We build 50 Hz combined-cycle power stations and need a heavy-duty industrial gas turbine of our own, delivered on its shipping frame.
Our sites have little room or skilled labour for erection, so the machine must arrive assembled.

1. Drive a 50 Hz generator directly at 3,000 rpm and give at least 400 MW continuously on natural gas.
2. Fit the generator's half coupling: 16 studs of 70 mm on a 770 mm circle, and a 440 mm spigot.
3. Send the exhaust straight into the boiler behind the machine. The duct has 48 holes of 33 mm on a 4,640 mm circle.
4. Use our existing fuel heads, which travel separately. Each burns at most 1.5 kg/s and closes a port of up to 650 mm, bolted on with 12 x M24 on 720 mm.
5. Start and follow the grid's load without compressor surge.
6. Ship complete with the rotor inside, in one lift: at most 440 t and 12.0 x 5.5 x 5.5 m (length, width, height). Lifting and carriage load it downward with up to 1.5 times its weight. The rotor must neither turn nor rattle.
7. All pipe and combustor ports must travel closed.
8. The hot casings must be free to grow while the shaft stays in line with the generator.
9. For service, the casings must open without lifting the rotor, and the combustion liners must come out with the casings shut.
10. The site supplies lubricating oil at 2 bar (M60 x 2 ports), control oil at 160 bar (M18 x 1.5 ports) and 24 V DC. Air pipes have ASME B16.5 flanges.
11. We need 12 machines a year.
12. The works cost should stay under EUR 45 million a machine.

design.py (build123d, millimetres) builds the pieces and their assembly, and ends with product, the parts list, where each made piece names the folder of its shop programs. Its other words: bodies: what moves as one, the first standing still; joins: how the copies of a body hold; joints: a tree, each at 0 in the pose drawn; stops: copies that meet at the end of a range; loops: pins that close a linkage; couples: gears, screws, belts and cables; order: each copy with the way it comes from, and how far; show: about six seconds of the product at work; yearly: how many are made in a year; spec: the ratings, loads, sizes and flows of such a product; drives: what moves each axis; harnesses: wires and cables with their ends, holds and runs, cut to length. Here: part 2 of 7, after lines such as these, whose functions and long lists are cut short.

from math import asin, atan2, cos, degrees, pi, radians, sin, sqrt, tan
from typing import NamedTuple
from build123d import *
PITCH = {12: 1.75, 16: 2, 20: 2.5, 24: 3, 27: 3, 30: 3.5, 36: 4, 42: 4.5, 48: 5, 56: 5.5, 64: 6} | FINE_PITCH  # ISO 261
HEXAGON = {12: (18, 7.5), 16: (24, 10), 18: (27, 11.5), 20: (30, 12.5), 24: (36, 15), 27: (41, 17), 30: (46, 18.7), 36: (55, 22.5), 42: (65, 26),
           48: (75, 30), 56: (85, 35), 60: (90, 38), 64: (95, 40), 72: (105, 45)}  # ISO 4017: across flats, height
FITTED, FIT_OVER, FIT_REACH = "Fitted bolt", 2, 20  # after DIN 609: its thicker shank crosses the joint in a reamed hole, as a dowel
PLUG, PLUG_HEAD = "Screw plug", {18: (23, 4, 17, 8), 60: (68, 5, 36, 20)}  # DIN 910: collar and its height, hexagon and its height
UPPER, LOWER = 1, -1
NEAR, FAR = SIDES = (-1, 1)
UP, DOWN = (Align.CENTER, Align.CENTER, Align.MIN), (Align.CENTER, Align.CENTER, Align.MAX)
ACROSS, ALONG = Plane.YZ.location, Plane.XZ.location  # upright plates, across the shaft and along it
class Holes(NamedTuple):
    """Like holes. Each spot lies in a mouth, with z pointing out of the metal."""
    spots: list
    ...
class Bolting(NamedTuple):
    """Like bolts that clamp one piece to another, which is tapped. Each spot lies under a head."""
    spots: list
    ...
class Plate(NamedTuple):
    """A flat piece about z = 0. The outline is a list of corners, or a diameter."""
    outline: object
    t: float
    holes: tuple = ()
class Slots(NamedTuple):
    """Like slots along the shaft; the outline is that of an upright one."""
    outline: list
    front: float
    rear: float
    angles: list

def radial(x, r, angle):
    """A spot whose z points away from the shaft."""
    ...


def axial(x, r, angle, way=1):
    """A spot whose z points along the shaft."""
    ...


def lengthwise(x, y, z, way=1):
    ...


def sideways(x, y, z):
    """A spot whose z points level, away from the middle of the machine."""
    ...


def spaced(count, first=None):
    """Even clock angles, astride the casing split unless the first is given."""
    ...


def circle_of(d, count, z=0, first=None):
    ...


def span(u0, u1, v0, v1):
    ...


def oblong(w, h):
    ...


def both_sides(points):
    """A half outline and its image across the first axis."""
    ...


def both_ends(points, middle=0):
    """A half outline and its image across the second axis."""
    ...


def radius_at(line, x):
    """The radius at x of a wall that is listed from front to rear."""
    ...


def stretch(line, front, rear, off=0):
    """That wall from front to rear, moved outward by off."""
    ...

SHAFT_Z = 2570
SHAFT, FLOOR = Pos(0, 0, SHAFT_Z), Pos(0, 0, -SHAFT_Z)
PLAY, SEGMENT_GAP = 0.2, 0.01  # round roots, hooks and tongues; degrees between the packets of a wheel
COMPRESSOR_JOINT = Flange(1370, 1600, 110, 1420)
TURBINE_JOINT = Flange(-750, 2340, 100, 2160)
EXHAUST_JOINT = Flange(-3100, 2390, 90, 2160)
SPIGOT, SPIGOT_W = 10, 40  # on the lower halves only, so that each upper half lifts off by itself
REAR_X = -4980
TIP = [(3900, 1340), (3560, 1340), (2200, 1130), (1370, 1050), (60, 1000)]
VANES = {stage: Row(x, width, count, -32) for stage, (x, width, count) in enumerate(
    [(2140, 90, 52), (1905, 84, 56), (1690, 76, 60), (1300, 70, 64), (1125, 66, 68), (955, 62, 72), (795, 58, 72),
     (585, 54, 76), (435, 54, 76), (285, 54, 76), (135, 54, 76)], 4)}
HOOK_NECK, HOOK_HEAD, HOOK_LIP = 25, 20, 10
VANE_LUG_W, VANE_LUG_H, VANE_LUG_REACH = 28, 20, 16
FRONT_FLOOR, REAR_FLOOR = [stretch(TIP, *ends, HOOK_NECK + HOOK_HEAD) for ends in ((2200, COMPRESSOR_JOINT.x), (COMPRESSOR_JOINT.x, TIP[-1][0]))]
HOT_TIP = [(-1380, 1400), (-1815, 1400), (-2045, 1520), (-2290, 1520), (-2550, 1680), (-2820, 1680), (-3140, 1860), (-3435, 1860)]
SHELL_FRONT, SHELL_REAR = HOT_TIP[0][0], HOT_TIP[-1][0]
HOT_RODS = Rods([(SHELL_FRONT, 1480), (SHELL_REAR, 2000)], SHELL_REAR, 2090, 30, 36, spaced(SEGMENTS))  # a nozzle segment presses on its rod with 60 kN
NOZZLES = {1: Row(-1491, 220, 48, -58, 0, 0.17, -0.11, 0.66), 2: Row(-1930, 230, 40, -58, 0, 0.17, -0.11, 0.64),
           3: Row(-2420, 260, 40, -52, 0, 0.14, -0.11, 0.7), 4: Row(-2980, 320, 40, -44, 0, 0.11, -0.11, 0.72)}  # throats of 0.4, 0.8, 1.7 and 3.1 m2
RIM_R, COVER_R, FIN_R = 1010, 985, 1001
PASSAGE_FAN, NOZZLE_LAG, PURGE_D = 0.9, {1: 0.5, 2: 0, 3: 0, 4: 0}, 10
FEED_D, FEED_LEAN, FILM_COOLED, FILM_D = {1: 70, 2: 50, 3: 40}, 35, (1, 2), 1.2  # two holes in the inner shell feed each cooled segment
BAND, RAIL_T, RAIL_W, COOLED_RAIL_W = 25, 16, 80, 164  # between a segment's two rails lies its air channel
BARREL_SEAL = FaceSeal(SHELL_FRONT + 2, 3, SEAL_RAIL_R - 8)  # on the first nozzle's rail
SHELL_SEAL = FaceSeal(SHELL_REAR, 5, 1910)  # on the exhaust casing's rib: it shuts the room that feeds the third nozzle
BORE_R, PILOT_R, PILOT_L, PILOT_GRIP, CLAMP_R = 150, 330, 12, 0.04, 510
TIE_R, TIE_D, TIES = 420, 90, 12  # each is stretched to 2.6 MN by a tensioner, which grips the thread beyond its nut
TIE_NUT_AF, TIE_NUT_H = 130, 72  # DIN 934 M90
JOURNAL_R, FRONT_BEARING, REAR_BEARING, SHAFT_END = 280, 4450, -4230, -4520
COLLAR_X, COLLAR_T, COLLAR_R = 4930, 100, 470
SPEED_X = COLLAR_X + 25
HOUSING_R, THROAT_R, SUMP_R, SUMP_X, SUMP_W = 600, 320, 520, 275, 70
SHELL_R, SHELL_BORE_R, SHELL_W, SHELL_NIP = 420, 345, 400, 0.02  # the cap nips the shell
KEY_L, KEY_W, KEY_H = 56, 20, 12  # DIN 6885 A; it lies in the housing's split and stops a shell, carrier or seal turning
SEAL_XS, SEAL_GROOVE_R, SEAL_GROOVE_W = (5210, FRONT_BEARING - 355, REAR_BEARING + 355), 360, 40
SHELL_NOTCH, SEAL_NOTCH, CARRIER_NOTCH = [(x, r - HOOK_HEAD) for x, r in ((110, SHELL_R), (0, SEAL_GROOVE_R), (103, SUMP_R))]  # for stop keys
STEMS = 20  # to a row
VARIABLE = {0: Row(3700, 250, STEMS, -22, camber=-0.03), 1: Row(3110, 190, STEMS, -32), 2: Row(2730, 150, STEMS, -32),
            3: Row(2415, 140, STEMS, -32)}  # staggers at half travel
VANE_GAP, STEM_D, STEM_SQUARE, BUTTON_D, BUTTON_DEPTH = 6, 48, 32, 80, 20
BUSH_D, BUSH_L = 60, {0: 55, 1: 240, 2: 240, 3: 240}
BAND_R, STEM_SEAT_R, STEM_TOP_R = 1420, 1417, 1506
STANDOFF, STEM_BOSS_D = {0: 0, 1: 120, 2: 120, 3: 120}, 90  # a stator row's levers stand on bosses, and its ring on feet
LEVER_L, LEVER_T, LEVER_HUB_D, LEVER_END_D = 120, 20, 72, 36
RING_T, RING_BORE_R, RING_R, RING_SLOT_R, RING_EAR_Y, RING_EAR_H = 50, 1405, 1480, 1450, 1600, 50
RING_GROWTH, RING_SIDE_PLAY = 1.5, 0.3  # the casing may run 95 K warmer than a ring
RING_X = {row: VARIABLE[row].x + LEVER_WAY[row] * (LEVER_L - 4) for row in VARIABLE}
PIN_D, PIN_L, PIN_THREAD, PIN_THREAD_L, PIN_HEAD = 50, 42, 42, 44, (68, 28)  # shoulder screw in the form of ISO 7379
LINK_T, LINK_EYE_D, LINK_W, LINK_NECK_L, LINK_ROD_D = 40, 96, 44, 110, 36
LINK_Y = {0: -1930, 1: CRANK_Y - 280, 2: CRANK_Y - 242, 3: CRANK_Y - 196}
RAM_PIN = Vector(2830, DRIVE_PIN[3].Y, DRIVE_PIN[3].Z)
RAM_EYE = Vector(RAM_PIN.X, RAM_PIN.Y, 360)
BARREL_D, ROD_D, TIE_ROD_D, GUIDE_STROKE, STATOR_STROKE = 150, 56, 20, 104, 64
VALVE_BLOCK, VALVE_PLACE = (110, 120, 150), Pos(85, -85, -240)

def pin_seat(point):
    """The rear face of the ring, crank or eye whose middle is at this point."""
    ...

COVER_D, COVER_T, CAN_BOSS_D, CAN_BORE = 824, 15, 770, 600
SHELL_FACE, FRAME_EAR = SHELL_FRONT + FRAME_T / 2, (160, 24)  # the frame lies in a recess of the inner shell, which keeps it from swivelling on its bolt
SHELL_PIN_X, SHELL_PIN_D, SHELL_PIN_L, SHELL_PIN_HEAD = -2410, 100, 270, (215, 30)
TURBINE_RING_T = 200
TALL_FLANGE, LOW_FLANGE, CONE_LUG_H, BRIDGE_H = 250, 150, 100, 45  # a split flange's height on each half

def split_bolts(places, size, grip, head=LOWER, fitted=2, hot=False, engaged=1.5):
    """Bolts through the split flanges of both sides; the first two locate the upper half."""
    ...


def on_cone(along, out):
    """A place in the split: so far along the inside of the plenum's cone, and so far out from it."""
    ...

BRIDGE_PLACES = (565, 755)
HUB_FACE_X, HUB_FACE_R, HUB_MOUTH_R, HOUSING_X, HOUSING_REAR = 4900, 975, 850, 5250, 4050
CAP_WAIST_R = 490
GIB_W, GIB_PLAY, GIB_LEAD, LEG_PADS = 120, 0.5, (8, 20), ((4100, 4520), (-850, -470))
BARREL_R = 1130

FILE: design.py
CONE_LUGS = [([on_cone(100, 20), (*on_cone(200, -185), 40), (*on_cone(375, -185), 40), on_cone(440, 20)], LOW_FLANGE),
             ([(-365, 1971), (-508, 1889, 40), (-600, 1930, 40), (-720, 2080), (-430, 2080)], CONE_LUG_H)]
DISCHARGE_FLANGES = [([(COMPRESSOR_JOINT.x, 1750), (1170, 1750, 30), (1120, 1500, 30), (600, 1500, 60), (390, 1370, 30), (260, 1570, 20), (-20, 1570)], TALL_FLANGE),
                     ([(-345, 2400, 20), (TURBINE_JOINT.x, 2400)], TALL_FLANGE)]
REAR_GALLERY, REAR_SLOT = [(1220, 1150, 30), (1220, 1290, 30), (690, 1290, 30), (690, 1150, 30)], span(715, 740, 990, 1180)
JACKING_PAD = ((TURBINE_JOINT.x + 10, TURBINE_JOINT.x + TURBINE_JOINT.t), (-320, 320), (-TURBINE_JOINT.r - 10, 30 - TURBINE_JOINT.r))
BARREL_BORE_R = 790
OUTER_BARREL = [TIP[-1], (-560, 1130), (-560, 1180), (-300, BARREL_R), (TIP[-1][0], BARREL_R)]  # the diffuser's outer wall
BARREL_LIP_X, BARREL_LAND_R = -1570, FIN_R + 3  # a lip round the fins on the drum's flange shuts the rotor's cooling air in; it stops short of the buckets' wings
INNER_BARREL = [(85, 909), (-560, 860), (-1130, 860, 100), (-1340, 1100), (BARREL_SEAL.x, 1100), *[(x, BARREL_SEAL.bore_r) for x in (BARREL_SEAL.x, BARREL_LIP_X)],
                *[(x, BARREL_LAND_R) for x in (BARREL_LIP_X, -1345)], (-1160, BARREL_BORE_R), (85, BARREL_BORE_R)]
BARREL_STRUTS, BARREL_STRUT_X, BARREL_STRUT = spaced(8), -330, (380, 70)
BARREL_STRUT_ROOM = [(-100, 830), (-100, 1060), (-550, 1150), (-550, 830)]
BARREL_AIR = Holes([radial(-950, 865, a) for a in spaced(12)], 60, 85)  # cooling air for the rotor, between the labyrinths

# ---------------------------------------------------------------- turbine casing and inner shell
TURBINE_R, TURBINE_BORE_R = 2150, 2050
TONGUE_XS, TONGUE_W, TONGUE_R, RIB_R = (-1670, -2190), 80, 2030, 1990
# The inner shell hangs by four lugs of its upper half, its pins keep it central, and its front tongue holds it lengthwise; so it is free to grow.
# The lower half has no lugs: for service it rolls out round the rotor on its tongues, with its nozzles, shrouds and lock rods.
SHELL_GROWTH, SHELL_SLIDE, TONGUE_PLAYS = 10, 3, (PLAY, 0.8)
SHELL_LUG_XS, SHELL_LUG_W, SHELL_LUG_Y = (-1930, -2700), 200, 2100
TURBINE_OUTSIDE = [(TURBINE_JOINT.x, TURBINE_JOINT.r), (TURBINE_JOINT.x - TURBINE_RING_T, TURBINE_JOINT.r),
                   (TURBINE_JOINT.x - TURBINE_RING_T, TURBINE_R, 40), (EXHAUST_JOINT.x + EXHAUST_JOINT.t, TURBINE_R, 40),
                   (EXHAUST_JOINT.x + EXHAUST_JOINT.t, EXHAUST_JOINT.r), (EXHAUST_JOINT.x, EXHAUST_JOINT.r)]
TURBINE_INSIDE = [(TURBINE_JOINT.x, TURBINE_BORE_R), *[p for x in TONGUE_XS for p in both_ends([(110, TURBINE_BORE_R), (85, RIB_R)], x)],
                  (EXHAUST_JOINT.x, TURBINE_BORE_R)]
TURBINE_FLANGES = [([(TURBINE_JOINT.x, 2400), (-1220, 2400, 20), (-1250, 2330, 30), (-3030, 2330)], TALL_FLANGE)]
SPARE_BOSSES = [radial(x, TURBINE_R + 20, a) for x, a in ((-2410, 206), (-2530, 196))]
PLENUM_DRAIN = Bolting([radial(-1100, TURBINE_R + 20, 270)], 60, 20, 0, kind=PLUG)  # DIN 3852-1, for the site's valve that lets wash water and condensate out
PLENUM_DRAIN_D, PLENUM_DRAIN_L, PLENUM_DRAIN_BOSS_D = 50, 125, 110
NAME_PAD, NAME_PAD_PLACE = (70, 200, 30), radial(-1945, TURBINE_R + 15, 196.5)  # width, height, corner radius
SHELL_OUTSIDE = [(SHELL_FACE, 1605), (-1800, 1665), (-2280, 1780), (-2800, 1950), (-3080, 2035), (SHELL_REAR, 2035)]
SHELL_FLANGES = [([(SHELL_FACE, 1760), (-2100, 1900), (-2400, 1980), (-2900, 1980)], LOW_FLANGE)]
SHELL_BOSS_R = TURBINE_BORE_R - 10

# ---------------------------------------------------------------- exhaust frame
# Stainless shields keep the gas off all that carries the bearing. The site's blower sends cold air behind them: round the diffuser,
# down the struts, over the hub and through the bearing's tunnel, and out behind the last wheel.
EXHAUST_R, EXHAUST_BORE_R, DIFFUSER_R, DIFFUSER_T, DRUM_R = 2120, 2060, 1900, 10, 1010
FRONT_RIB_XS, DIFFUSER_GROWTH = (SHELL_REAR - SHELL_SEAL.gap, -3490), (7, 18)  # the hot diffuser floats on the struts; it grows forward against the front rib, and out to the rear one
DIFFUSER_ENDS, EXHAUST_RIB_R = (FRONT_RIB_XS[1] - DIFFUSER_GROWTH[0], REAR_X), DIFFUSER_R + DIFFUSER_T + DIFFUSER_GROWTH[1]
EXHAUST_OUTSIDE = [(EXHAUST_JOINT.x, EXHAUST_JOINT.r), (EXHAUST_JOINT.x - EXHAUST_JOINT.t, EXHAUST_JOINT.r), (EXHAUST_JOINT.x - EXHAUST_JOINT.t, EXHAUST_R, 30),
                   *both_ends([(30, EXHAUST_R, 25), (30, 2290)], -3740), (REAR_X + 80, EXHAUST_R, 30), (REAR_X + 80, EXHAUST_JOINT.r), (REAR_X, EXHAUST_JOINT.r)]
EXHAUST_INSIDE = [(EXHAUST_JOINT.x, EXHAUST_BORE_R), (FRONT_RIB_XS[0], EXHAUST_BORE_R, 20), *[(x, DIFFUSER_R - 5) for x in FRONT_RIB_XS],
                  (FRONT_RIB_XS[1], EXHAUST_BORE_R, 20), (REAR_X + 60, EXHAUST_BORE_R, 20), (REAR_X + 60, EXHAUST_RIB_R), (REAR_X, EXHAUST_RIB_R)]
BLOWER_MOUTH, BLOWER_D, BLOWER_BORE = radial(-4600, 2220, 60), 300, 250
EXHAUST_FLANGES = [([(-3170, 2300), (REAR_X + 60, 2300)], LOW_FLANGE)]
EXHAUST_STRUTS, EXHAUST_STRUT, STRUT_DRAIN_X, STRUT_DRAIN_D = spaced(6), (600, 170), 140, 70
STRUT_AHEAD, STRUT_LANDS, STRUT_ENDS = 5.5, 166, (-291, 290)  # a strut's flanks, nose and tail are milled, for its shield to slide on
SHIELD_T, SHIELD_FOOT_R, SHIELD_TOP_R = 6, DRUM_R + 30, DIFFUSER_R + 40
SHIELD = (597, STRUT_LANDS + 2 * (0.3 + SHIELD_T))
STRUT_WINDOW = (SHIELD[0] + PLAY, SHIELD[1] + PLAY)
END_COVER_X, REAR_HOUSING_X, TUNNEL_X = REAR_BEARING - 400, REAR_BEARING + 400, REAR_X + 40
HUB_DRUM, HUB_WALL, HUB_SHIELD_OFFS = [(-3455, 1075), (-3900, DRUM_R), (-4560, DRUM_R), (REAR_X, 860)], 55, (40, 55)
HUB_SHIELD = [*stretch(HUB_DRUM, HUB_DRUM[0][0], REAR_X, HUB_SHIELD_OFFS[0]), *stretch(HUB_DRUM, HUB_DRUM[0][0], REAR_X, HUB_SHIELD_OFFS[1])[::-1]]
EXHAUST_HUB = [*stretch(HUB_DRUM, -3520, TUNNEL_X), *stretch(HUB_DRUM, -3520, TUNNEL_X, -HUB_WALL)[::-1]]
HUB_WEB = both_ends([(70, HOUSING_R - 10), (45, HOUSING_R + 20), (45, DRUM_R - HUB_WALL - 20), (70, DRUM_R - HUB_WALL + 10)], REAR_BEARING)
REAR_CAP, REAR_CAP_FLANGE = span(END_COVER_X, REAR_HOUSING_X, THROAT_R, HOUSING_R), [(REAR_BEARING + way * 340, 715) for way in SIDES]
REAR_CAP_SPLIT = split_bolts([(REAR_BEARING + way * 260, 655) for way in SIDES], 48, LOW_FLANGE, UPPER)
END_COVER_PLACE, TUNNEL_COVER_PLACE = lengthwise(END_COVER_X - COVER_T / 2, 0, 0, -1), lengthwise(TUNNEL_X, 0, 0, -1)
END_COVER_BOLTS, END_COVER_COIL, OIL_PROBE_R = Bolting(circle_of(780, 6, COVER_T / 2, 0), 24, 50, COVER_T), Pos(130, 0, COVER_T / 2), 300
END_COVER = Plate(860, COVER_T, (END_COVER_BOLTS.clear(), Holes([END_COVER_COIL], 16, COVER_T, "tap", through=True),
                                 Holes([Pos(-OIL_PROBE_R, 0, COVER_T / 2)], 18, COVER_T, "tap", through=True)))
TUNNEL_COVER_D, TUNNEL_COVER_BOLTS = 1790, Bolting(circle_of(1710, 4, COVER_T), 20, 45, COVER_T)
TUNNEL_COVER_GROWTH = 8  # the hot cover slides outward on the cooled hub; its bolts are only snug, in radial slots

# ---------------------------------------------------------------- shipping frame: heights from the floor
SOLE_T, WALL_T, FRONT_X, FRONT_Y, PEDESTAL_Y, PEDESTAL_Z, TOP_T, LEG_SOLE_T = 100, 50, (3140, 4510), 2180, 1100, 700, 145, 55
LEG_Z = PEDESTAL_Z + TOP_T + LEG_SOLE_T
RIB_XS, WEB_Y = (3435, 3960, 4485), 1925
FRONT_SOLE = Plate(both_sides([(FRONT_X[1], FRONT_Y), (FRONT_X[0], FRONT_Y), (FRONT_X[0], 1060), (3620, 1060, 60), (3780, 420, 60), (3500, 260)]), SOLE_T, (
    Holes([Pos(x, side * y, SOLE_T / 2) for side in SIDES
           for x, y in ((3300, 1230), (3300, 1470), (3300, 2070), (3820, 1200), (3760, 1830), (3820, 2090), (4235, 2090))], 70, SOLE_T),
    Holes([Pos(3725, 0, SOLE_T / 2)], 220, SOLE_T, "bore"),
    Holes([sideways(x, side * FRONT_Y, 0) for side in SIDES for x in (3215, 3615, 4015, 4415)], 30, 50, "tap")))
SOLE_BOLT_PLACES = ((3260, 1400), (3260, 2070), (3700, 2070), (4220, 2070))
SOLE_BOLTS = Bolting([FLOOR * Pos(x, side * y, PEDESTAL_Z) * Rot(180, 0, 0) for side in SIDES for x, y in SOLE_BOLT_PLACES], 36, 200, TOP_T)
SOLE_BOLT_HOLE = 42  # ISO 273 coarse: a leg is slid up to its pad and pinned, and only then bolted down
STAND_FOOT_T, STAND_HEAD_T, STAND_TOP_Z, POST_XS, POST_Y, POST_W, POST_WALL = 30, 40, 2620, (3400, 3965), -1990, 100, 8
POST_L, MAST_L = STAND_TOP_Z - STAND_HEAD_T - STAND_FOOT_T - LEG_Z, 1840
POST_HOLES = [Holes([sideways(0, -POST_W / 2, z) for z in heights], d, POST_WALL) for heights, d in (((745, 1215), 24), ((415,), 50))]
STAND_BOLT_PLACES = [(x, y) for x in (3320, 3980) for y in (1880, 2110)]
STAND_BOLTS = Bolting([FLOOR * Pos(x, -y, LEG_Z + STAND_FOOT_T) for x, y in STAND_BOLT_PLACES], 20, 60, STAND_FOOT_T)
GUIDE_RAM = FLOOR * Pos(RING_X[0], LINK_Y[0], STAND_TOP_Z)
RAM_BOLTS = Bolting([Pos(x, y, 30) for x in (-55, 55) for y in (-110, 110)], 20, 60, 30)
PEDESTAL_RIB = Plate(oblong(FRONT_Y - PEDESTAL_Y - WALL_T, PEDESTAL_Z - SOLE_T), WALL_T)
PEDESTAL_BACK = Plate(oblong(RIB_XS[2] - RIB_XS[0] + WALL_T, PEDESTAL_Z - SOLE_T), WALL_T)
PEDESTAL_WEB = Plate(oblong(RIB_XS[1] - RIB_XS[0] - WALL_T, PEDESTAL_Z - SOLE_T), WALL_T)
PEDESTAL_TOP = Plate(span(3120, FRONT_X[1], PEDESTAL_Y, FRONT_Y), TOP_T, (
    Holes([Pos(x, y, TOP_T / 2) for x, y in SOLE_BOLT_PLACES], SOLE_BOLT_HOLE, TOP_T),
    Holes([sideways(x, FRONT_Y, 0) for x in (3280, 3520, 4090, 4330)], 42, 50, "tap"),
    Holes([sideways(x, FRONT_Y, 0) for x in (3195, 3605, 4005, 4415)], 30, 50, "tap")))
LEG_SOLE = Plate(span(3160, FRONT_X[1], 1195, FRONT_Y), LEG_SOLE_T, (
    Holes([Pos(x, y, LEG_SOLE_T / 2) for x, y in SOLE_BOLT_PLACES], 36, LEG_SOLE_T, "tap", through=True),
    Holes([Pos(x, y, LEG_SOLE_T / 2) for x, y in STAND_BOLT_PLACES], 20, LEG_SOLE_T, "tap", through=True)))
FRONT_TIE_XS, FRONT_GIB_X, REAR_TIE_X, REAR_GIB_X = (4400, 4040), 4220, -3950, -3860
FRONT_TIE = Plate(both_ends([(PEDESTAL_Y, SOLE_T), (PEDESTAL_Y, 660), (820, 660), (800, 260, 60)]), WALL_T)
FRONT_KEY, REAR_KEY = ((FRONT_GIB_X - 100, FRONT_GIB_X + 100), -1680), ((REAR_GIB_X - 50, REAR_GIB_X + 110), -2270)  # under the casings: from and to, underside


def gib(flank, top, floor):
    """Its slot has a lead-in, and is milled once the base is welded."""
    half, (lead_w, lead_h) = GIB_W / 2 + GIB_PLAY, GIB_LEAD
    return Plate(both_ends([*flank, (half + lead_w, top), (half, top - lead_h), (half, floor)]), 100)


FRONT_GIB = gib([(420, SOLE_T), (150, 1060)], 1060, 860)
LEG_PIN_D, LEG_PIN_L, LEG_PIN_HEAD = 140, 280, (175, 20)
FRONT_LEG_Y, FRONT_LEG_T, FRONT_LEG_POCKET_DEPTH, FRONT_PIN = 1800, 200, 130, (4310, 1915)
FRONT_LEG = [(4040, LEG_Z), (4420, LEG_Z), (4420, 1150), (4530, 1325), (4530, 2100), (4200, 2100), (3930, 1735), (4040, 1655)]
FRONT_LEG_POCKET = [(4100, 970, 30), (4360, 970, 30), (4360, 1170), (4470, 1345, 30), (4470, 1680, 30), (4310, 1780, 30), (4100, 1615, 30)]
LEG_BOLTS = Bolting([FLOOR * sideways(x, side * FRONT_LEG_Y, z) for side in SIDES
                     for x, z in ((4200, 2010), (4450, 2020), (4450, 1810), (4170, 1800))], 36, 260, FRONT_LEG_T)
FRONT_PINS = [FLOOR * sideways(FRONT_PIN[0], side * FRONT_LEG_Y, FRONT_PIN[1]) for side in SIDES]
BEAM_Y, BEAM_Z, BEAM_W, BEAM_H, BEAM_WEB, BEAM_FLANGE = 1720, 255, 300, 450, 14, 26  # HE 450 B
REAR_BASE_X, REAR_Y, REAR_WALL_Z, REAR_TOP_T = (-4840, -3615), 2240, 460, 100
END_PLATE_T, BRACKET_T, BRACKET_W, BRACKET_Z = 25, 40, 460, 520
BEAM_L = FRONT_X[0] - REAR_BASE_X[1] - 2 * END_PLATE_T
BEAM_HOLES = [Holes([Pos(x, y, BEAM_H / 2) for x, y in oblong(2200, 190)], 22, BEAM_FLANGE)]  # for eye bolts
BEAM_ENDS = [FLOOR * Pos(x, side * BEAM_Y, 0) * Rot(0, 0, turn) * ACROSS for x, turn in ((FRONT_X[0], 180), (REAR_BASE_X[1], 0)) for side in SIDES]
BEAM_BOLTS = Bolting([Pos(y, z, END_PLATE_T) for y in (-185, 185) for z in (160, 280, 400)], 24, 60, END_PLATE_T)
BEAM_END_PLATE = Plate(span(-BRACKET_W / 2, BRACKET_W / 2, 10, BRACKET_Z), END_PLATE_T, (BEAM_BOLTS.at([Pos(0, 0, -END_PLATE_T / 2)]).clear(),))
BEAM_BRACKET = Plate(span(-BRACKET_W / 2, BRACKET_W / 2, SOLE_T, BRACKET_Z), BRACKET_T, (BEAM_BOLTS.at([Pos(0, 0, BRACKET_T / 2)]).tapped(BRACKET_T),))
REAR_BOX_L, REAR_BOX_YS = 860, (1665, 2195)
FRONT_STAY = Plate(span(FRONT_X[0] + BRACKET_T, RIB_XS[0] - WALL_T / 2, SOLE_T, BRACKET_Z), BRACKET_T)
REAR_STAY = Plate(span(REAR_BEARING + REAR_BOX_L / 2, REAR_BASE_X[1] - BRACKET_T, SOLE_T, REAR_WALL_Z - 20), BRACKET_T)
REAR_SOLE = Plate(both_sides([(REAR_BASE_X[1], REAR_Y), (REAR_BASE_X[0], REAR_Y), (REAR_BASE_X[0], 1610), (-4420, 1610, 60)]), SOLE_T, (
    Holes([Pos(x, side * y, SOLE_T / 2) for side in SIDES for x, y in ((-3740, 1420), (-4750, 2120))], 70, SOLE_T),
    Holes([sideways(x, side * REAR_Y, 0) for side in SIDES for x in (-3830, -4630)], 30, 50, "tap")))
REAR_SIDE_WALL = Plate(oblong(REAR_BOX_L, REAR_WALL_Z - SOLE_T), WALL_T)
REAR_END_WALL = Plate(oblong(REAR_BOX_YS[1] - REAR_BOX_YS[0] - WALL_T, REAR_WALL_Z - SOLE_T), WALL_T)
REAR_TOP = Plate(oblong(960, 660), REAR_TOP_T)
REAR_SLOT_Z = 270  # the hot casing's key slides aft along the gib's slot, and on over the tie
REAR_TIE = Plate(both_ends([(REAR_BOX_YS[0] - WALL_T / 2, SOLE_T), (REAR_BOX_YS[0] - WALL_T / 2, 440), (900, REAR_SLOT_Z)]), WALL_T)
REAR_GIB = gib([(900, SOLE_T), (900, 260), (90, 430)], 430, REAR_SLOT_Z)
CLEVIS_Y, CLEVIS_T, TONGUE_T, FOOT_PIN_Z, HEAD_PIN_Z, REAR_LEG_W, HEAD_YS = 2100, 80, 120, 870, 2170, 360, (2140, 2280)
CLEVIS_LUG = Plate(both_ends([(220, REAR_WALL_Z + REAR_TOP_T), (140, FOOT_PIN_Z + 150, 130)]), CLEVIS_T,
                   (Holes([Pos(0, FOOT_PIN_Z, CLEVIS_T / 2)], LEG_PIN_D, CLEVIS_T, "bore"),))
REAR_LEG_FACE = both_ends([(100, 700), (REAR_LEG_W / 2, 780), (REAR_LEG_W / 2, 2270), (100, 2350)])
REAR_LEG_INNER = [(CLEVIS_Y - TONGUE_T / 2, 700), (CLEVIS_Y - TONGUE_T / 2, 1060), (1990, 1110), (1990, 1300), (HEAD_YS[0], 1850), (HEAD_YS[0], 2350)]
REAR_LEG_OUTER = [(CLEVIS_Y + TONGUE_T / 2, 700), (CLEVIS_Y + TONGUE_T / 2, 1060), (2250, 1110), (2250, 1300), (HEAD_YS[1], 1850), (HEAD_YS[1], 2350)]
REAR_LEG_HOLES = [Holes([sideways(0, HEAD_YS[1], z) for z in (FOOT_PIN_Z, HEAD_PIN_Z)], LEG_PIN_D + 0.2, 300, "bore")]
CHEEK_T, CHEEK_L, CHEEK_H, JAW_GAP = 60, 740, 400, 440
JAW_HEIGHTS = (HEAD_PIN_Z - SHAFT_Z - CHEEK_H / 2, -LOW_FLANGE)
CHEEK_PLACES = [FLOOR * sideways(REAR_BEARING, side * (HEAD_YS[1] + 0.5 + CHEEK_T / 2), HEAD_PIN_Z) for side in SIDES]
CHEEK_BOLTS = Bolting([Pos(x, y, CHEEK_T / 2) for x in (-295, 295) for y in (-110, 110)], 36, 120, CHEEK_T)
LEG_CHEEK = Plate(oblong(CHEEK_L, CHEEK_H), CHEEK_T, (CHEEK_BOLTS.clear(), Holes([Pos(0, 0, CHEEK_T / 2)], LEG_PIN_D, CHEEK_T, "bore")))
HEAD_PINS = [place * Pos(0, 0, CHEEK_T / 2) for place in CHEEK_PLACES]
FOOT_PINS = [FLOOR * sideways(REAR_BEARING, side * (CLEVIS_Y + TONGUE_T / 2 + 0.5 + CLEVIS_T), FOOT_PIN_Z) for side in SIDES]
STAND_FOOT = Plate(span(3280, 4025, -2150, -1840), STAND_FOOT_T, (Holes([Pos(x, -y, STAND_FOOT_T / 2) for x, y in STAND_BOLT_PLACES], 22, STAND_FOOT_T),))
HEAD_END = POST_XS[0] + POST_W / 2 - RING_X[0]
STAND_HEAD = Plate([(HEAD_END, -110), (-110, -145), (215, -145), (215, 145), (-110, 145), (HEAD_END, -10)], STAND_HEAD_T, (
    Holes([Pos(0, 0, STAND_HEAD_T / 2)], 110, STAND_HEAD_T), RAM_BOLTS.at([Pos(0, 0, STAND_HEAD_T / 2)]).tapped(STAND_HEAD_T)))
GUSSET_COIL = Pos(190, 200, -10) * Rot(180, 0, 0)
STAND_GUSSET = Plate([(0, 0), (360, 0), (360, 250), (110, 560), (0, 560)], 20, (Holes([GUSSET_COIL], 16, 20, "tap", through=True),))
STAND_KNEE = Plate([(0, 0), (0, -190), (25, -190), (190, -25), (190, 0)], 20)
STAND_BRACE = Plate([(100, 470), (POST_XS[1] - POST_XS[0] - POST_W, 660), (POST_XS[1] - POST_XS[0] - POST_W, 695), (85, 497)], 20)
STAND_CORNER = FLOOR * Pos(POST_XS[0] + POST_W / 2, POST_Y - 20, LEG_Z + STAND_FOOT_T) * ALONG
MANIFOLD, MANIFOLD_PORT_XS = (150, 100, 120), (-20, 35)  # control oil: pressure and return
MANIFOLD_PLACE = FLOOR * Pos(POST_XS[0] + (POST_W + MANIFOLD[0]) / 2, POST_Y, 1700)
GUIDE_PORTS, SUPPLY_PORTS = [[turn * Pos(x, 0, MANIFOLD[2] / 2) for x in MANIFOLD_PORT_XS] for turn in (Location(), Rot(180, 0, 0))]
STATOR_PORTS = [sideways(x, MANIFOLD[1] / 2, 0) for x in MANIFOLD_PORT_XS]
SUPPLY_PLUGS = Bolting(SUPPLY_PORTS, 18, 12, 0, kind=PLUG)  # ISO 9974-1
HOSE_PORTS = Holes(GUIDE_PORTS + STATOR_PORTS, 18, 16, "tap")  # ISO 9974-1
ADAPTOR_STUD_L, ADAPTOR_L, ADAPTOR_D, ADAPTOR_BORE, ADAPTOR_HEXAGON = 12, 24.5, 20, 8, (24, 10)
MANIFOLD_HOLES = [HOSE_PORTS, SUPPLY_PLUGS.tapped(),
                  Holes(SUPPLY_PORTS + GUIDE_PORTS, 6, MANIFOLD[2] / 2 + 3), Holes(STATOR_PORTS, 5, MANIFOLD[1] / 2)]


# ---------------------------------------------------------------- instruments: their leads are coiled and strapped for the journey
class Lead(NamedTuple):
    """From a probe to its coil. Places are (x, radius, clock angle); a fourth word on the way puts a hanger there."""
    probe: tuple
    way: list
    coil: str
    name: str = "Thermocouple"
    lean: float = 0

    def spot(self):
        return radial(*self.probe) * Rot(0, self.lean, 0)


COIL_POST_R, POST_D, COIL_T, STRAP_W, STRAP_T = 2260, 70, 65, 50, 5
COIL_D = {"large": 520, "small": 330}
COILS = {  # size and seat
    **{name: ("large", radial(x, COIL_POST_R, a) * Rot(0, 0, 40)) for name, x, a in (
        ("B", -2480, 231), ("C", -2530, 164), ("D", -1750, 164), ("E", -2340, 249), ("F", -2100, 287))},
    **{name: ("small", radial(x, r, a) * Rot(0, 0, 70)) for name, x, r, a in (
        ("G", -2300, COIL_POST_R, 219), ("H", -1460, 2310, 199), ("J", -1400, COIL_POST_R, 249), ("K", -390, 2330, 219),
        ("L", 630, 1480, 233), ("M", 1750, 1640, 255))},
    "A": ("large", radial(-1690, 2310, 219) * Rot(0, 0, 40)),
    "N": ("large", radial(520, 1500, 159)),
    "bearing": ("small", axial(HOUSING_X, 470, 75)),
    "tunnel": ("small", END_COVER_PLACE * END_COVER_COIL),  # on site it is drawn out through the top strut
    "stand": ("small", STAND_CORNER * GUSSET_COIL)}
COIL_SPOTS = {size: [spot for kind, spot in COILS.values() if kind == size] for size in COIL_D}
COIL_BOLTS = Bolting([spot * Pos(0, 0, COIL_T + STRAP_T) for _, spot in COILS.values()], 16, 90, COIL_T + STRAP_T)
PROBE_THREAD, PROBE_THREAD_L, PROBE_STEM_D, PROBE_HEAD, PROBE_LEAD_Z = 18, 14, 8, (50, 50), 70
# The short thermocouples stand in the plenum, the cooling and bleed air, and the oil that leaves the pads; the long ones reach down a nozzle vane to the wheels' rims.
THERMOCOUPLE_L, WHEEL_PROBE_L, SPEED_PROBE_L = 190, 1100, HOUSING_R - COLLAR_R - 1.2
WHEEL_PROBE, SPEED_PROBE, PICKUP = "Wheel space thermocouple", "Speed probe", "Vibration pickup"
CONDUIT_BORE, CONDUIT_D = 20, 27
HANGER_H, HANGER_THREAD, HANGER_THREAD_L, HANGER_EYE = 100, 12, 20, (36, 24)
SEAT_R, HUNG = TURBINE_R + 20, "hanger"
LEADS = [
    Lead((-2120, SEAT_R, 207), [(-1870, 2270, 207), (-1720, 2325, 209)], "A"),
    Lead((NOZZLES[3].x, SEAT_R, 148.5), [(-2700, 2300, 148.5), (-2860, 2380, 152), (-2880, 2400, 157, HUNG), (-2880, 2420, 166), (-2880, 2440, 175),
                                         (-2880, 2440, 184, HUNG), (-2880, 2420, 193), (-2880, 2400, 202), (-2880, 2400, 210, HUNG), (-2870, 2370, 219), (-2780, 2300, 226)], "B", WHEEL_PROBE),
    Lead((-2720, SEAT_R, 192), [(-2420, 2270, 191.5), (-2200, 2390, 188), (-2150, 2440, 177, HUNG), (-2230, 2380, 169)], "C"),
    Lead((NOZZLES[2].x, SEAT_R, 148.5), [(-1880, 2270, 153)], "D", WHEEL_PROBE),
    Lead((-1750, SEAT_R, 257), [(-1940, 2280, 254)], "E"),
    Lead((-1450, SEAT_R, 282), [(-1680, 2280, 284)], "F"),
    Lead((-2800, SEAT_R, 215), [(-2610, 2280, 217.5)], "G"),
    Lead((NOZZLES[1].x, SEAT_R, 146.25 + NOZZLE_LAG[1]), [(-1360, 2270, 153), (-1310, 2300, 162), (-1310, 2380, 171), (-1310, 2440, 183, HUNG), (-1360, 2390, 192)], "H", WHEEL_PROBE),
    Lead((-1080, SEAT_R, 223), [(-1330, 2280, 231, HUNG), (-1400, 2295, 240)], "J"),
    Lead((-470, 2200, 203), [(-430, 2330, 210)], "K"),
    Lead((720, 1390, 205), [(620, 1480, 213), (580, 1520, 221)], "L"),
    Lead((1800, 1420, 162), [(2010, 1580, 167), (2070, 1650, 177, HUNG), (2070, 1650, 190), (2070, 1650, 200), (2070, 1650, 210, HUNG),
                             (2070, 1650, 230), (2000, 1680, 246)], "M"),
    Lead((720, 1390, 112), [(620, 1490, 125), (560, 1540, 140)], "N")]
FRONT_LEADS = [*[Lead((SPEED_X, HOUSING_R, a), [(5150, 740, a), (5285, 760, (a + 75) / 2)], "bearing", SPEED_PROBE) for a in (50, 100)],
               Lead((5215, HOUSING_R, 30), [(5300, 640, 44)], "bearing", PICKUP),
               Lead((FRONT_BEARING + 220, CAP_WAIST_R, 75), [(4560, 620, 75), (4660, 700, 75), (5150, 720, 75), (5285, 760, 75)], "bearing"),
               Lead((COLLAR_X + 60, HOUSING_R, 124), [(5200, 690, 122), (5300, 640, 106)], "bearing")]
REAR_LEADS = [Lead((END_COVER_X + 50, HOUSING_R, 90), [(-4700, 640, 90), (-4720, 480, 90)], "tunnel", PICKUP),
              Lead((END_COVER_X - COVER_T, OIL_PROBE_R, 270), [(-4700, 160, 270)], "tunnel", lean=-90)]
ALL_LEADS = LEADS + FRONT_LEADS + REAR_LEADS
PROBE_L = {"Thermocouple": THERMOCOUPLE_L, WHEEL_PROBE: WHEEL_PROBE_L, SPEED_PROBE: SPEED_PROBE_L, PICKUP: PROBE_THREAD_L}
HANGERS = {}  # each lies along its lead
for lead in LEADS:
    for before, here, after in zip([lead.probe, *lead.way], lead.way, lead.way[1:]):
        if HUNG in here:
            seat = radial(here[0], here[1] - HANGER_H, here[2])
            run = (seat.inverse() * radial(*after[:3])).position - (seat.inverse() * radial(*before[:3])).position
            HANGERS[here] = seat * Rot(0, 0, round(degrees(atan2(run.Y, run.X))))
THERMOCOUPLES = [lead.spot() for lead in LEADS]
BORESCOPE_D, BORESCOPES = 16, {1: (-1795, 197), 2: (-2272, 202), 3: (-2802, 208.5)}  # through both walls and a shroud, behind its buckets
BORESCOPE_PLUGS = Bolting([radial(x, SEAT_R, a) for x, a in BORESCOPES.values()], 30, 40, 0)  # without the stems that shut the inner wall


# ================================================================ features
def section(points, plane=Plane.XY):
    """A closed outline; a third number rounds that corner."""
    with BuildSketch(plane) as sketch:
        Polygon(*[p[:2] for p in points], align=None)
        for u, v, r in (p for p in points if len(p) == 3):
            fillet(sketch.vertices().sort_by_distance((u, v, 0))[0], r)
    return sketch.sketch


def disc(d, plane=Plane.XY):
    with BuildSketch(plane) as sketch:
        Circle(d / 2)
    return sketch.sketch


def web(a, a_d, b, b_d, plane):
    """Two round ends and the tangents between them."""
    a, b = Vector(*a), Vector(*b)
    way, lean = (b - a).normalized(), degrees(asin((a_d - b_d) / 2 / (b - a).length))
    left, right = way.rotate(Axis.Z, 90 - lean), way.rotate(Axis.Z, lean - 90)
    with BuildSketch(plane) as sketch:
        with BuildLine():
            ThreePointArc(a + left * a_d / 2, a - way * a_d / 2, a + right * a_d / 2)
            Line(a + right * a_d / 2, b + right * b_d / 2)
            ThreePointArc(b + right * b_d / 2, b + way * b_d / 2, b + left * b_d / 2)
            Line(b + left * b_d / 2, a + left * a_d / 2)
        make_face()
    return sketch.sketch


def airfoil(chord, thick, camber, place, sharp=False):
    """Two arcs, a round nose toward +x and a blunt tail, about the middle of the camber line."""
    nose, tail, half = thick / (20 if sharp else 5), max(thick / 14, 0.6), thick / 2
    front, rear = chord / 2 - thick / 5, -chord / 2
    centre, ahead = Vector(front, -camber), Vector(chord, -4 * camber).normalized() * nose
    back, belly = [centre + ahead.rotate(Axis.Z, turn) for turn in (90, -90)]
    with BuildSketch(Plane(place)) as sketch:
        with BuildLine():
            ThreePointArc(back, (0, half), (rear, tail - camber))
            Line((rear, tail - camber), (rear, -tail - camber))
            ThreePointArc((rear, -tail - camber), (0, -half), belly)
            if sharp:  # transonic
                Line(belly, back)
            else:
                ThreePointArc(belly, centre + ahead * 0.7, back)
        make_face()
    return sketch.sketch


def bevelled(points):
    """Far from the shaft, small fillets of a section are drawn as bevels"""
    corners = []
    for before, here, after in zip(points[-1:] + points[:-1], points, points[1:] + points[:1]):
        if len(here) == 2 or here[2] > 100 or here[1] < CLAMP_R:
            corners.append(here)
            continue
        ways = [(Vector(*p[:2]) - Vector(*here[:2])).normalized() for p in (before, after)]
        leg = round(0.6 * here[2] / tan(radians(ways[0].get_angle(ways[1]) / 2)))
        corners += [(here[0] + way.X * leg, here[1] + way.Y * leg) for way in ways]
    return corners


def ring(points, arc=360, start=0, mode=Mode.ADD):
    """A section turned about the shaft, from a clock angle on."""
    revolve(section(bevelled(points), Plane(Rot(start, 0, 0))), Axis.X, arc, mode=mode)


def half_ring(points, half):
    ring(points, 180, 90 - 90 * half)


def grooves(sections, half=UPPER):
    """Sections cut all round; their seam lies in the other half."""
    for points in sections:
        ring(points, start=-90 * half, mode=Mode.SUBTRACT)


def to_axis(wall):
    return [*wall, (wall[-1][0], 0), (wall[0][0], 0)]


def bosses(spots, d, depth, mode=Mode.ADD):
    if spots:
        with Locations(*spots):
            Cylinder(d / 2, depth, align=DOWN, mode=mode)


def block(x, y, z, mode=Mode.ADD):
    """A box between two values on each axis."""
    with Locations((sum(x) / 2, sum(y) / 2, sum(z) / 2)):
        Box(abs(x[1] - x[0]), abs(y[1] - y[0]), abs(z[1] - z[0]), mode=mode)


def drill(patterns):
    """A tap drill runs three pitches past its thread."""
    tools = []
    for holes in (h for h in patterns if h.spots):
        steps = [holes.seat] if holes.seat else []
        steps.append((holes.d, holes.depth))
        if holes.kind == "tap" and not holes.through:
            steps.append((holes.d - PITCH[holes.d], holes.depth + 3 * PITCH[holes.d]))
        with BuildPart(mode=Mode.PRIVATE) as tool:
            for d, depth in steps:
                Cylinder(d / 2, depth, align=DOWN)
            if holes.kind == "point":
                with Locations((0, 0, -holes.depth)):
                    Cone(holes.d / 4, holes.d / 2, 0.15 * holes.d, align=DOWN)
        tools += [spot * tool.solid() for spot in holes.spots]
    if tools:
        add(tools, mode=Mode.SUBTRACT)


def on_half(spots, half):
    return [s for s in spots if s.position.Z * half > 0]


# ================================================================ standard parts and bought units
def make_bolt(size, length, flange=0, collar=False):
    """A fitted one names its flange's height.  Tab washers and locking wire are left out"""
    across, height = HEXAGON[size]
    with BuildPart() as bolt:
        with BuildSketch():
            RegularPolygon(across / 2, 6, major_radius=False)
        extrude(amount=height)
        Cylinder(size / 2, length, align=DOWN)
        if collar:
            Cylinder(round(1.2 * across) / 2, round(height / 4), align=UP)
        if flange:
            Cylinder((size + FIT_OVER - 0.04) / 2, flange + FIT_REACH, align=DOWN)
    return bolt.part


def make_screw_plug(plug):
    collar_d, collar_h, across, height = PLUG_HEAD[plug.size]
    with BuildPart() as piece:
        with BuildSketch():
            RegularPolygon(across / 2, 6, major_radius=False)
        extrude(amount=collar_h + height)
        Cylinder(collar_d / 2, collar_h, align=UP)
        Cylinder(plug.size / 2, plug.length, align=DOWN)
    return piece.part


def make_tie_nut():
    with BuildPart() as nut:
        with BuildSketch():
            RegularPolygon(TIE_NUT_AF / 2, 6, major_radius=False)
            Circle(TIE_D / 2, mode=Mode.SUBTRACT)
        extrude(amount=TIE_NUT_H)
    return nut.part


def make_stop_key():
    with BuildPart() as key:
        with BuildSketch():
            SlotOverall(KEY_L, KEY_W, rotation=90)
        extrude(amount=-KEY_H)
    return key.part

def make_shoulder_screw(d, length, thread_d, thread_l, head):
    """Fitted with thread lock."""
    with BuildPart() as screw:
        Cylinder(thread_d / 2, thread_l, align=DOWN)
        Cylinder(d / 2 - 0.04, length, align=UP)
        with Locations((0, 0, length)):
            Cylinder(head[0] / 2, head[1], align=UP)
        with BuildSketch(Plane.XY.offset(length + head[1])):
            RegularPolygon(round(0.4 * head[0]) / 2, 6, major_radius=False)
        extrude(amount=-round(0.7 * head[1]), mode=Mode.SUBTRACT)
    return screw.part


def make_guide_cylinder():
    """Stands on its front flange, with the servo valve's manifold on top."""
    with BuildPart() as case:
        Box(170, 280, RAM_BOLTS.grip, align=UP)
        Cylinder(BARREL_D / 2, 400, align=UP)
        block((-220, 110), (-85, 85), (400, 560))
        block((-120, 20), (-55, 55), (560, 640))
        bosses(circle_of(BARREL_D + 36, 4, 400), TIE_ROD_D, 400)
        bosses([Pos(-160, 0, 400)], 80, 130)  # filter bowl
        Cylinder(ROD_D / 2 + 0.05, 380, align=UP, mode=Mode.SUBTRACT)
        drill([RAM_BOLTS.clear()])
    return case.part


def make_guide_rod():
    with BuildPart() as rod:
        extrude(disc(LINK_EYE_D, Plane.YZ), RING_T / 2, both=True)
        Cylinder(RING_T / 2 - 1, 70, align=UP)
        with Locations((0, 0, 60)):
            Cylinder(ROD_D / 2, 420, align=UP)
        drill([Holes([pin_seat(Vector())], PIN_THREAD, RING_T)])
    return rod.part


def make_stator_cylinder():
    """Hangs from its rear eye, with the servo valve on its side."""
    with BuildPart() as case:
        extrude(web((0, 0), LINK_EYE_D, (0, -120), LINK_EYE_D + 10, Plane.YZ), LINK_T / 2, both=True)
        bosses([Pos(0, 0, -120)], BARREL_D, 480)
        bosses([Pos(0, 0, -230), Pos(0, 0, -550)], BARREL_D + 60, 50)
        bosses(circle_of(BARREL_D + 30, 4, -230), TIE_ROD_D, 350)
        bosses([Pos(0, 0, -600)], 110, 130)
        with Locations(VALVE_PLACE):
            Box(*VALVE_BLOCK)
        drill([Holes([lengthwise(LINK_T / 2, 0, 0)], PIN_D, LINK_T), Holes([Pos(0, 0, -300)], ROD_D + 0.1, 430)])
    return case.part


def make_stator_rod():
    with BuildPart() as rod:
        extrude(disc(LINK_EYE_D, Plane.YZ), LINK_T / 2, both=True)
        Cylinder(18, 90, align=UP)
        with Locations((0, 0, 80)):
            Cylinder(ROD_D / 2, RAM_EYE.Z - RAM_PIN.Z - 390, align=UP)
        drill([Holes([lengthwise(LINK_T / 2, 0, 0)], PIN_D, LINK_T)])
    return rod.part


def make_probe(length):
    """A sheath, a gland and a terminal head."""
    across, height = HEXAGON[PROBE_THREAD]
    with BuildPart() as probe:
        with BuildSketch():
            RegularPolygon(across / 2, 6, major_radius=False)
        extrude(amount=height)
        Cylinder(PROBE_THREAD / 2, PROBE_LEAD_Z, align=UP)
        with Locations((0, 0, PROBE_LEAD_Z)):
            Cylinder(PROBE_HEAD[0] / 2, PROBE_HEAD[1])
        Cylinder(PROBE_THREAD / 2, PROBE_THREAD_L, align=DOWN)
        Cylinder(PROBE_STEM_D / 2, length, align=DOWN)
    return probe.part


def make_hose_adaptor():
    with BuildPart() as adaptor:
        with BuildSketch():
            RegularPolygon(ADAPTOR_HEXAGON[0] / 2, 6, major_radius=False)
        extrude(amount=ADAPTOR_HEXAGON[1])
        Cylinder(HOSE_PORTS.d / 2, ADAPTOR_STUD_L, align=DOWN)
        Cylinder(ADAPTOR_D / 2, ADAPTOR_L, align=UP)
        Hole(ADAPTOR_BORE / 2)
    return adaptor.part


def make_conduit_hanger():
    with BuildPart() as hanger:
        with Locations((0, 0, -HANGER_THREAD_L)):
            Cylinder(HANGER_THREAD / 2, HANGER_THREAD_L + HANGER_H, align=UP)
        with BuildSketch():
            RegularPolygon(HEXAGON[HANGER_THREAD][0] / 2, 6, major_radius=False)
        extrude(amount=10)
        eye = Plane(lengthwise(0, 0, HANGER_H))
        extrude(disc(HANGER_EYE[0], eye), HANGER_EYE[1] / 2, both=True)
        extrude(disc(CONDUIT_D, eye), HANGER_EYE[1] / 2, both=True, mode=Mode.SUBTRACT)
    return hanger.part


def make_lead_coil(size):
    """A wrapped and banded hank of thermocouple cable."""
    with BuildPart() as coil:
        r = COIL_D[size] / 2
        revolve(section([(9, 0), (r - 20, 0), (r, 20), (r, COIL_T - 28), (r - 8, COIL_T - 8), (r - 28, COIL_T), (9, COIL_T)], Plane.XZ), Axis.Z)
        with BuildSketch(Plane.XY.offset(COIL_T)):
            Rectangle(2 * (r - 32), STRAP_W)
            Circle(9, mode=Mode.SUBTRACT)
        extrude(amount=STRAP_T)
    return coil.part


# ================================================================ shipping frame
def make_plate(plate):
    with BuildPart() as piece:
        extrude(section(plate.outline) if isinstance(plate.outline, list) else disc(plate.outline), plate.t / 2, both=True)
        drill(plate.holes)
    return piece.part


def make_long_beam():
    inner = BEAM_H / 2 - BEAM_FLANGE
    with BuildPart() as beam:
        half = both_sides([(BEAM_W / 2, BEAM_H / 2), (BEAM_W / 2, inner), (BEAM_WEB / 2, inner)])
        extrude(section(both_ends(half), Plane.YZ), BEAM_L / 2, both=True)
        drill(BEAM_HOLES)
    return beam.part


def front_leg_holes(side):
    mine = lambda spots: [SHAFT * s for s in spots if s.position.Y * side > 0]
    return [LEG_BOLTS._replace(spots=mine(LEG_BOLTS.spots)).clear(), Holes(mine(FRONT_PINS), LEG_PIN_D, FRONT_LEG_T, "bore")]


def make_front_leg(side):
    face, inward = Plane.XZ.offset(-side * FRONT_LEG_Y), (0, -side, 0)
    with BuildPart() as leg:
        extrude(section(FRONT_LEG, face), FRONT_LEG_T, dir=inward)
        extrude(section(FRONT_LEG_POCKET, face), FRONT_LEG_POCKET_DEPTH, dir=inward, mode=Mode.SUBTRACT)
        drill(front_leg_holes(side))
    return leg.part


def make_rear_leg():
    """Pinned at both ends, so that the hot casing can grow."""
    with BuildPart() as leg:
        extrude(section(REAR_LEG_INNER + REAR_LEG_OUTER[::-1], Plane.YZ), REAR_LEG_W / 2, both=True)
        extrude(section(REAR_LEG_FACE, Plane.XZ), -2 * CLEVIS_Y, mode=Mode.INTERSECT)
        drill(REAR_LEG_HOLES)
    return leg.part


def headed_pin(d, length, head):
    """The section (radius, z) of a pin with a lead-in, hanging from its head."""
    r, head_r, top = d / 2, head[0] / 2, head[1]
    return [(0, -length), (r - 3, -length), (r, 8 - length), (r, 0), (head_r, 0), (head_r, top - 2), (head_r - 2, top), (0, top)]


LEG_PIN_SECTION = headed_pin(LEG_PIN_D + 0.06, LEG_PIN_L, LEG_PIN_HEAD)
SHELL_PIN_SECTION = headed_pin(SHELL_PIN_D - 0.2, SHELL_PIN_L, SHELL_PIN_HEAD)


def make_leg_pin():
    with BuildPart() as pin:
        revolve(section(LEG_PIN_SECTION, Plane.XZ), Axis.Z)
    return pin.part


def make_stand_post(length, holes=()):
    with BuildPart() as post:
        with BuildSketch():
            RectangleRounded(POST_W, POST_W, 2 * POST_WALL)
            RectangleRounded(POST_W - 2 * POST_WALL, POST_W - 2 * POST_WALL, POST_WALL, mode=Mode.SUBTRACT)
        extrude(amount=length)
        drill(holes)
    return post.part


def make_oil_manifold():
    with BuildPart() as manifold:
        Box(*MANIFOLD)
        drill(MANIFOLD_HOLES)
    return manifold.part


# ================================================================ seats of the stator rings
class Seat(NamedTuple):
    """Where a ring of segments hangs by its T hook: the middle, the width of the neck, and the cone of the groove's floor."""
    x: float
    width: float
    floor: list

    def on_floor(self, points):
        return [(x, radius_at(self.floor, x) + over) for x, over in points]

    def hook(self, play=0):
        """The head, from its rear lip over to its front one."""
        neck, head = self.width / 2 + play, self.width / 2 + HOOK_LIP + play
        return self.on_floor(both_ends([(-neck, -HOOK_HEAD - play), (-head, -HOOK_HEAD - play), (-head, play)], self.x))

    def groove(self):
        hook = self.hook(PLAY)
        return [*hook, *self.on_floor([(hook[k][0], -8 * HOOK_NECK) for k in (-1, 0)])]

    def floor_r(self):
        return round(radius_at(self.floor, self.x))

    def notches(self, segments):
        """A hot segment's notches for the rods. One that meets two has room to grow at the second."""
        rods, ends = HOT_RODS, [self.x + way * (self.width / 2 + HOOK_LIP + 1) for way in (1, -1)]
        low, high = sorted(round(radius_at(rods.floor, x)) for x in ends)
        return [Slots(both_ends([((rods.d + play) / 2, low - 1.2 * rods.d, 4), ((rods.d + play) / 2, high + 5)]), *ends, [angle])
                for angle, play in zip(rods.angles, (0.5, 24)) if angle < 360 / segments]


FRONT_STAGES, REAR_STAGES = range(4, 7), range(7, 15)
VANE_SEATS = {stage: Seat(row.x, row.width, FRONT_FLOOR if stage in FRONT_STAGES else REAR_FLOOR) for stage, row in VANES.items()}
NOZZLE_WALLS = {stage: stretch(HOT_TIP, row.x + row.width / 2, row.x - row.width / 2) for stage, row in NOZZLES.items()}
SHROUD_WALLS = {stage: stretch(HOT_TIP, wall[-1][0] - 2, NOZZLE_WALLS[stage + 1][0][0] + 2 if stage + 1 in NOZZLES else SHELL_REAR + 1)
                for stage, wall in NOZZLE_WALLS.items()}
HOT_WALLS = sorted([*NOZZLE_WALLS.values(), *SHROUD_WALLS.values()], reverse=True)
COOLED_WALLS = [*map(NOZZLE_WALLS.get, FEED_D), *map(SHROUD_WALLS.get, FILM_COOLED)]


def hot_seat(wall):
    return Seat((wall[0][0] + wall[-1][0]) / 2, COOLED_RAIL_W if wall in COOLED_WALLS else RAIL_W, HOT_RODS.floor)


def hot_band(wall):
    """The section of a shroud, or of a nozzle's outer band, with the channel between its rails."""
    seat, ((front, _), (rear, _)) = hot_seat(wall), wall
    hook, inside = seat.hook(), seat.width / 2 - RAIL_T
    rear_top, front_top = seat.on_floor(both_ends([(-inside, 0)], seat.x))
    channel = [rear_top, *stretch(wall, front_top[0], rear_top[0], BAND)[::-1], front_top]
    return [*wall, *stretch(wall, hook[0][0], rear, BAND)[::-1], *hook[:3], *channel, *hook[3:], *stretch(wall, front, hook[-1][0], BAND)[::-1]]


def key_notch(x, r):
    block((x - KEY_W / 2 - PLAY, x + KEY_W / 2 + PLAY), (r - PLAY, r + KEY_L), (-1, KEY_H + PLAY), Mode.SUBTRACT)


def bearing_key(x, notch=SHELL_NOTCH, way=1):
    return Pos(x + way * notch[0], -way * (notch[1] + KEY_L / 2), 0)


def bearing_seat(x):
    return span(x - SHELL_W / 2, x + SHELL_W / 2, THROAT_R - 20, SHELL_R)


def seal_groove(x):
    return span(x - SEAL_GROOVE_W / 2, x + SEAL_GROOVE_W / 2, THROAT_R - 20, SEAL_GROOVE_R)


def sump(x):
    return span(x - SUMP_W / 2, x + SUMP_W / 2, THROAT_R - 20, SUMP_R)


def ring_track(row):
    half = RING_T / 2 + RING_SIDE_PLAY
    return span(RING_X[row] - half, RING_X[row] + half, RING_BORE_R - RING_GROWTH, RING_EAR_Y + 10)


def spigot(joint, way):
    return span(joint.x - way * SPIGOT, joint.x + way * SPIGOT, joint.spigot_r - SPIGOT_W, joint.spigot_r - PLAY)


def recess(joint, way):
    return span(joint.x - way * SPIGOT, joint.x + way * (SPIGOT + 1), joint.spigot_r - SPIGOT_W - 2, joint.spigot_r)


# ================================================================ casings: each is a casting, then what is cut from it
class Pocket(NamedTuple):
    """Milled straight down or up: the outline in plan, and the heights of its mouth and floor."""
    outline: list
    mouth: float
    floor: float
    niche: bool = False  # it has a roof, and is milled from its open side


class Machining(NamedTuple):
    """Keys and recesses are in the lower half."""
    turned: list
    holes: list
    keys: list = []
    recesses: list = []
    pockets: list = []
    rod_holes: list = []

    def sections(self, half):
        return self.turned + (self.recesses if half == LOWER else [])


def pry_slots(xs, edge_y, width, height, depth=20):
    """In the edges of an upper half's flanges, for the wedges that break the joint."""
    return [Pocket([(x + u, side * edge_y + v, 15) for u, v in oblong(width, 2 * depth)], 0, height) for x in xs for side in SIDES]


def lug_pockets(stages, corner=15):
    return [Pocket([(seat.x + u, side * seat.floor_r() + v, corner) for u, v in oblong(VANE_LUG_W + 2 * corner + 2, 2 * VANE_LUG_REACH + 4)], 0, half * (VANE_LUG_H + PLAY))
            for seat in map(VANE_SEATS.get, stages) for side in SIDES for half in (UPPER, LOWER)]


def bridge_niches(half_width=46, back=101, height=70):
    """Open to the plenum, for the heads of the bolts between the can ports."""
    return [Pocket([(x, side * y, *r) for u, out, *r in both_ends([(half_width, -10), (half_width, back, 40)], along) for x, y in [on_cone(u, out)]], -BRIDGE_H - height, -BRIDGE_H, True)
            for along in BRIDGE_PLACES for side in SIDES]


def port_holes(*ports):
    return [h for p in ports for h in (Holes(p.spots, p.bore, p.depth, "bore"), p.circle().at(p.spots).tapped())]


def split_holes(split, sunk=0):
    return [holes for bolting in split for holes in (*(bolting.sunk(sunk) if sunk else [bolting.clear()]), bolting.tapped())]


def button_r(row):
    return round(radius_at(TIP, VARIABLE[row].x)) + BUTTON_DEPTH


def stem_mouths(rows):
    return [radial(VARIABLE[row].x, BAND_R + STANDOFF[row] + 1, a) for row in rows for a in spaced(STEMS)]


def stem_holes(rows):
    """Spot-faced outside for its lever, then reamed from inside, with a recess for the vane's button."""
    inner = [Holes([radial(VARIABLE[row].x, button_r(row) - 28, a) * Rot(180, 0, 0) for a in spaced(STEMS)],
                   BUSH_D, BAND_R + STANDOFF[row] - button_r(row) + 30, "bore", (BUTTON_D + 1, 28)) for row in rows]
    return [Holes(stem_mouths(rows), LEVER_HUB_D + 8, BAND_R + 1 - STEM_SEAT_R), *inner]


def pin_sockets(pins, reach):
    return Holes([p * Pos(0, 0, -reach) for p in pins], LEG_PIN_D + 0.2, LEG_PIN_L - reach + 4, "bore")


def between(spots, front, rear):
    return [spot for spot in spots if rear.x < spot.position.X < front.x]
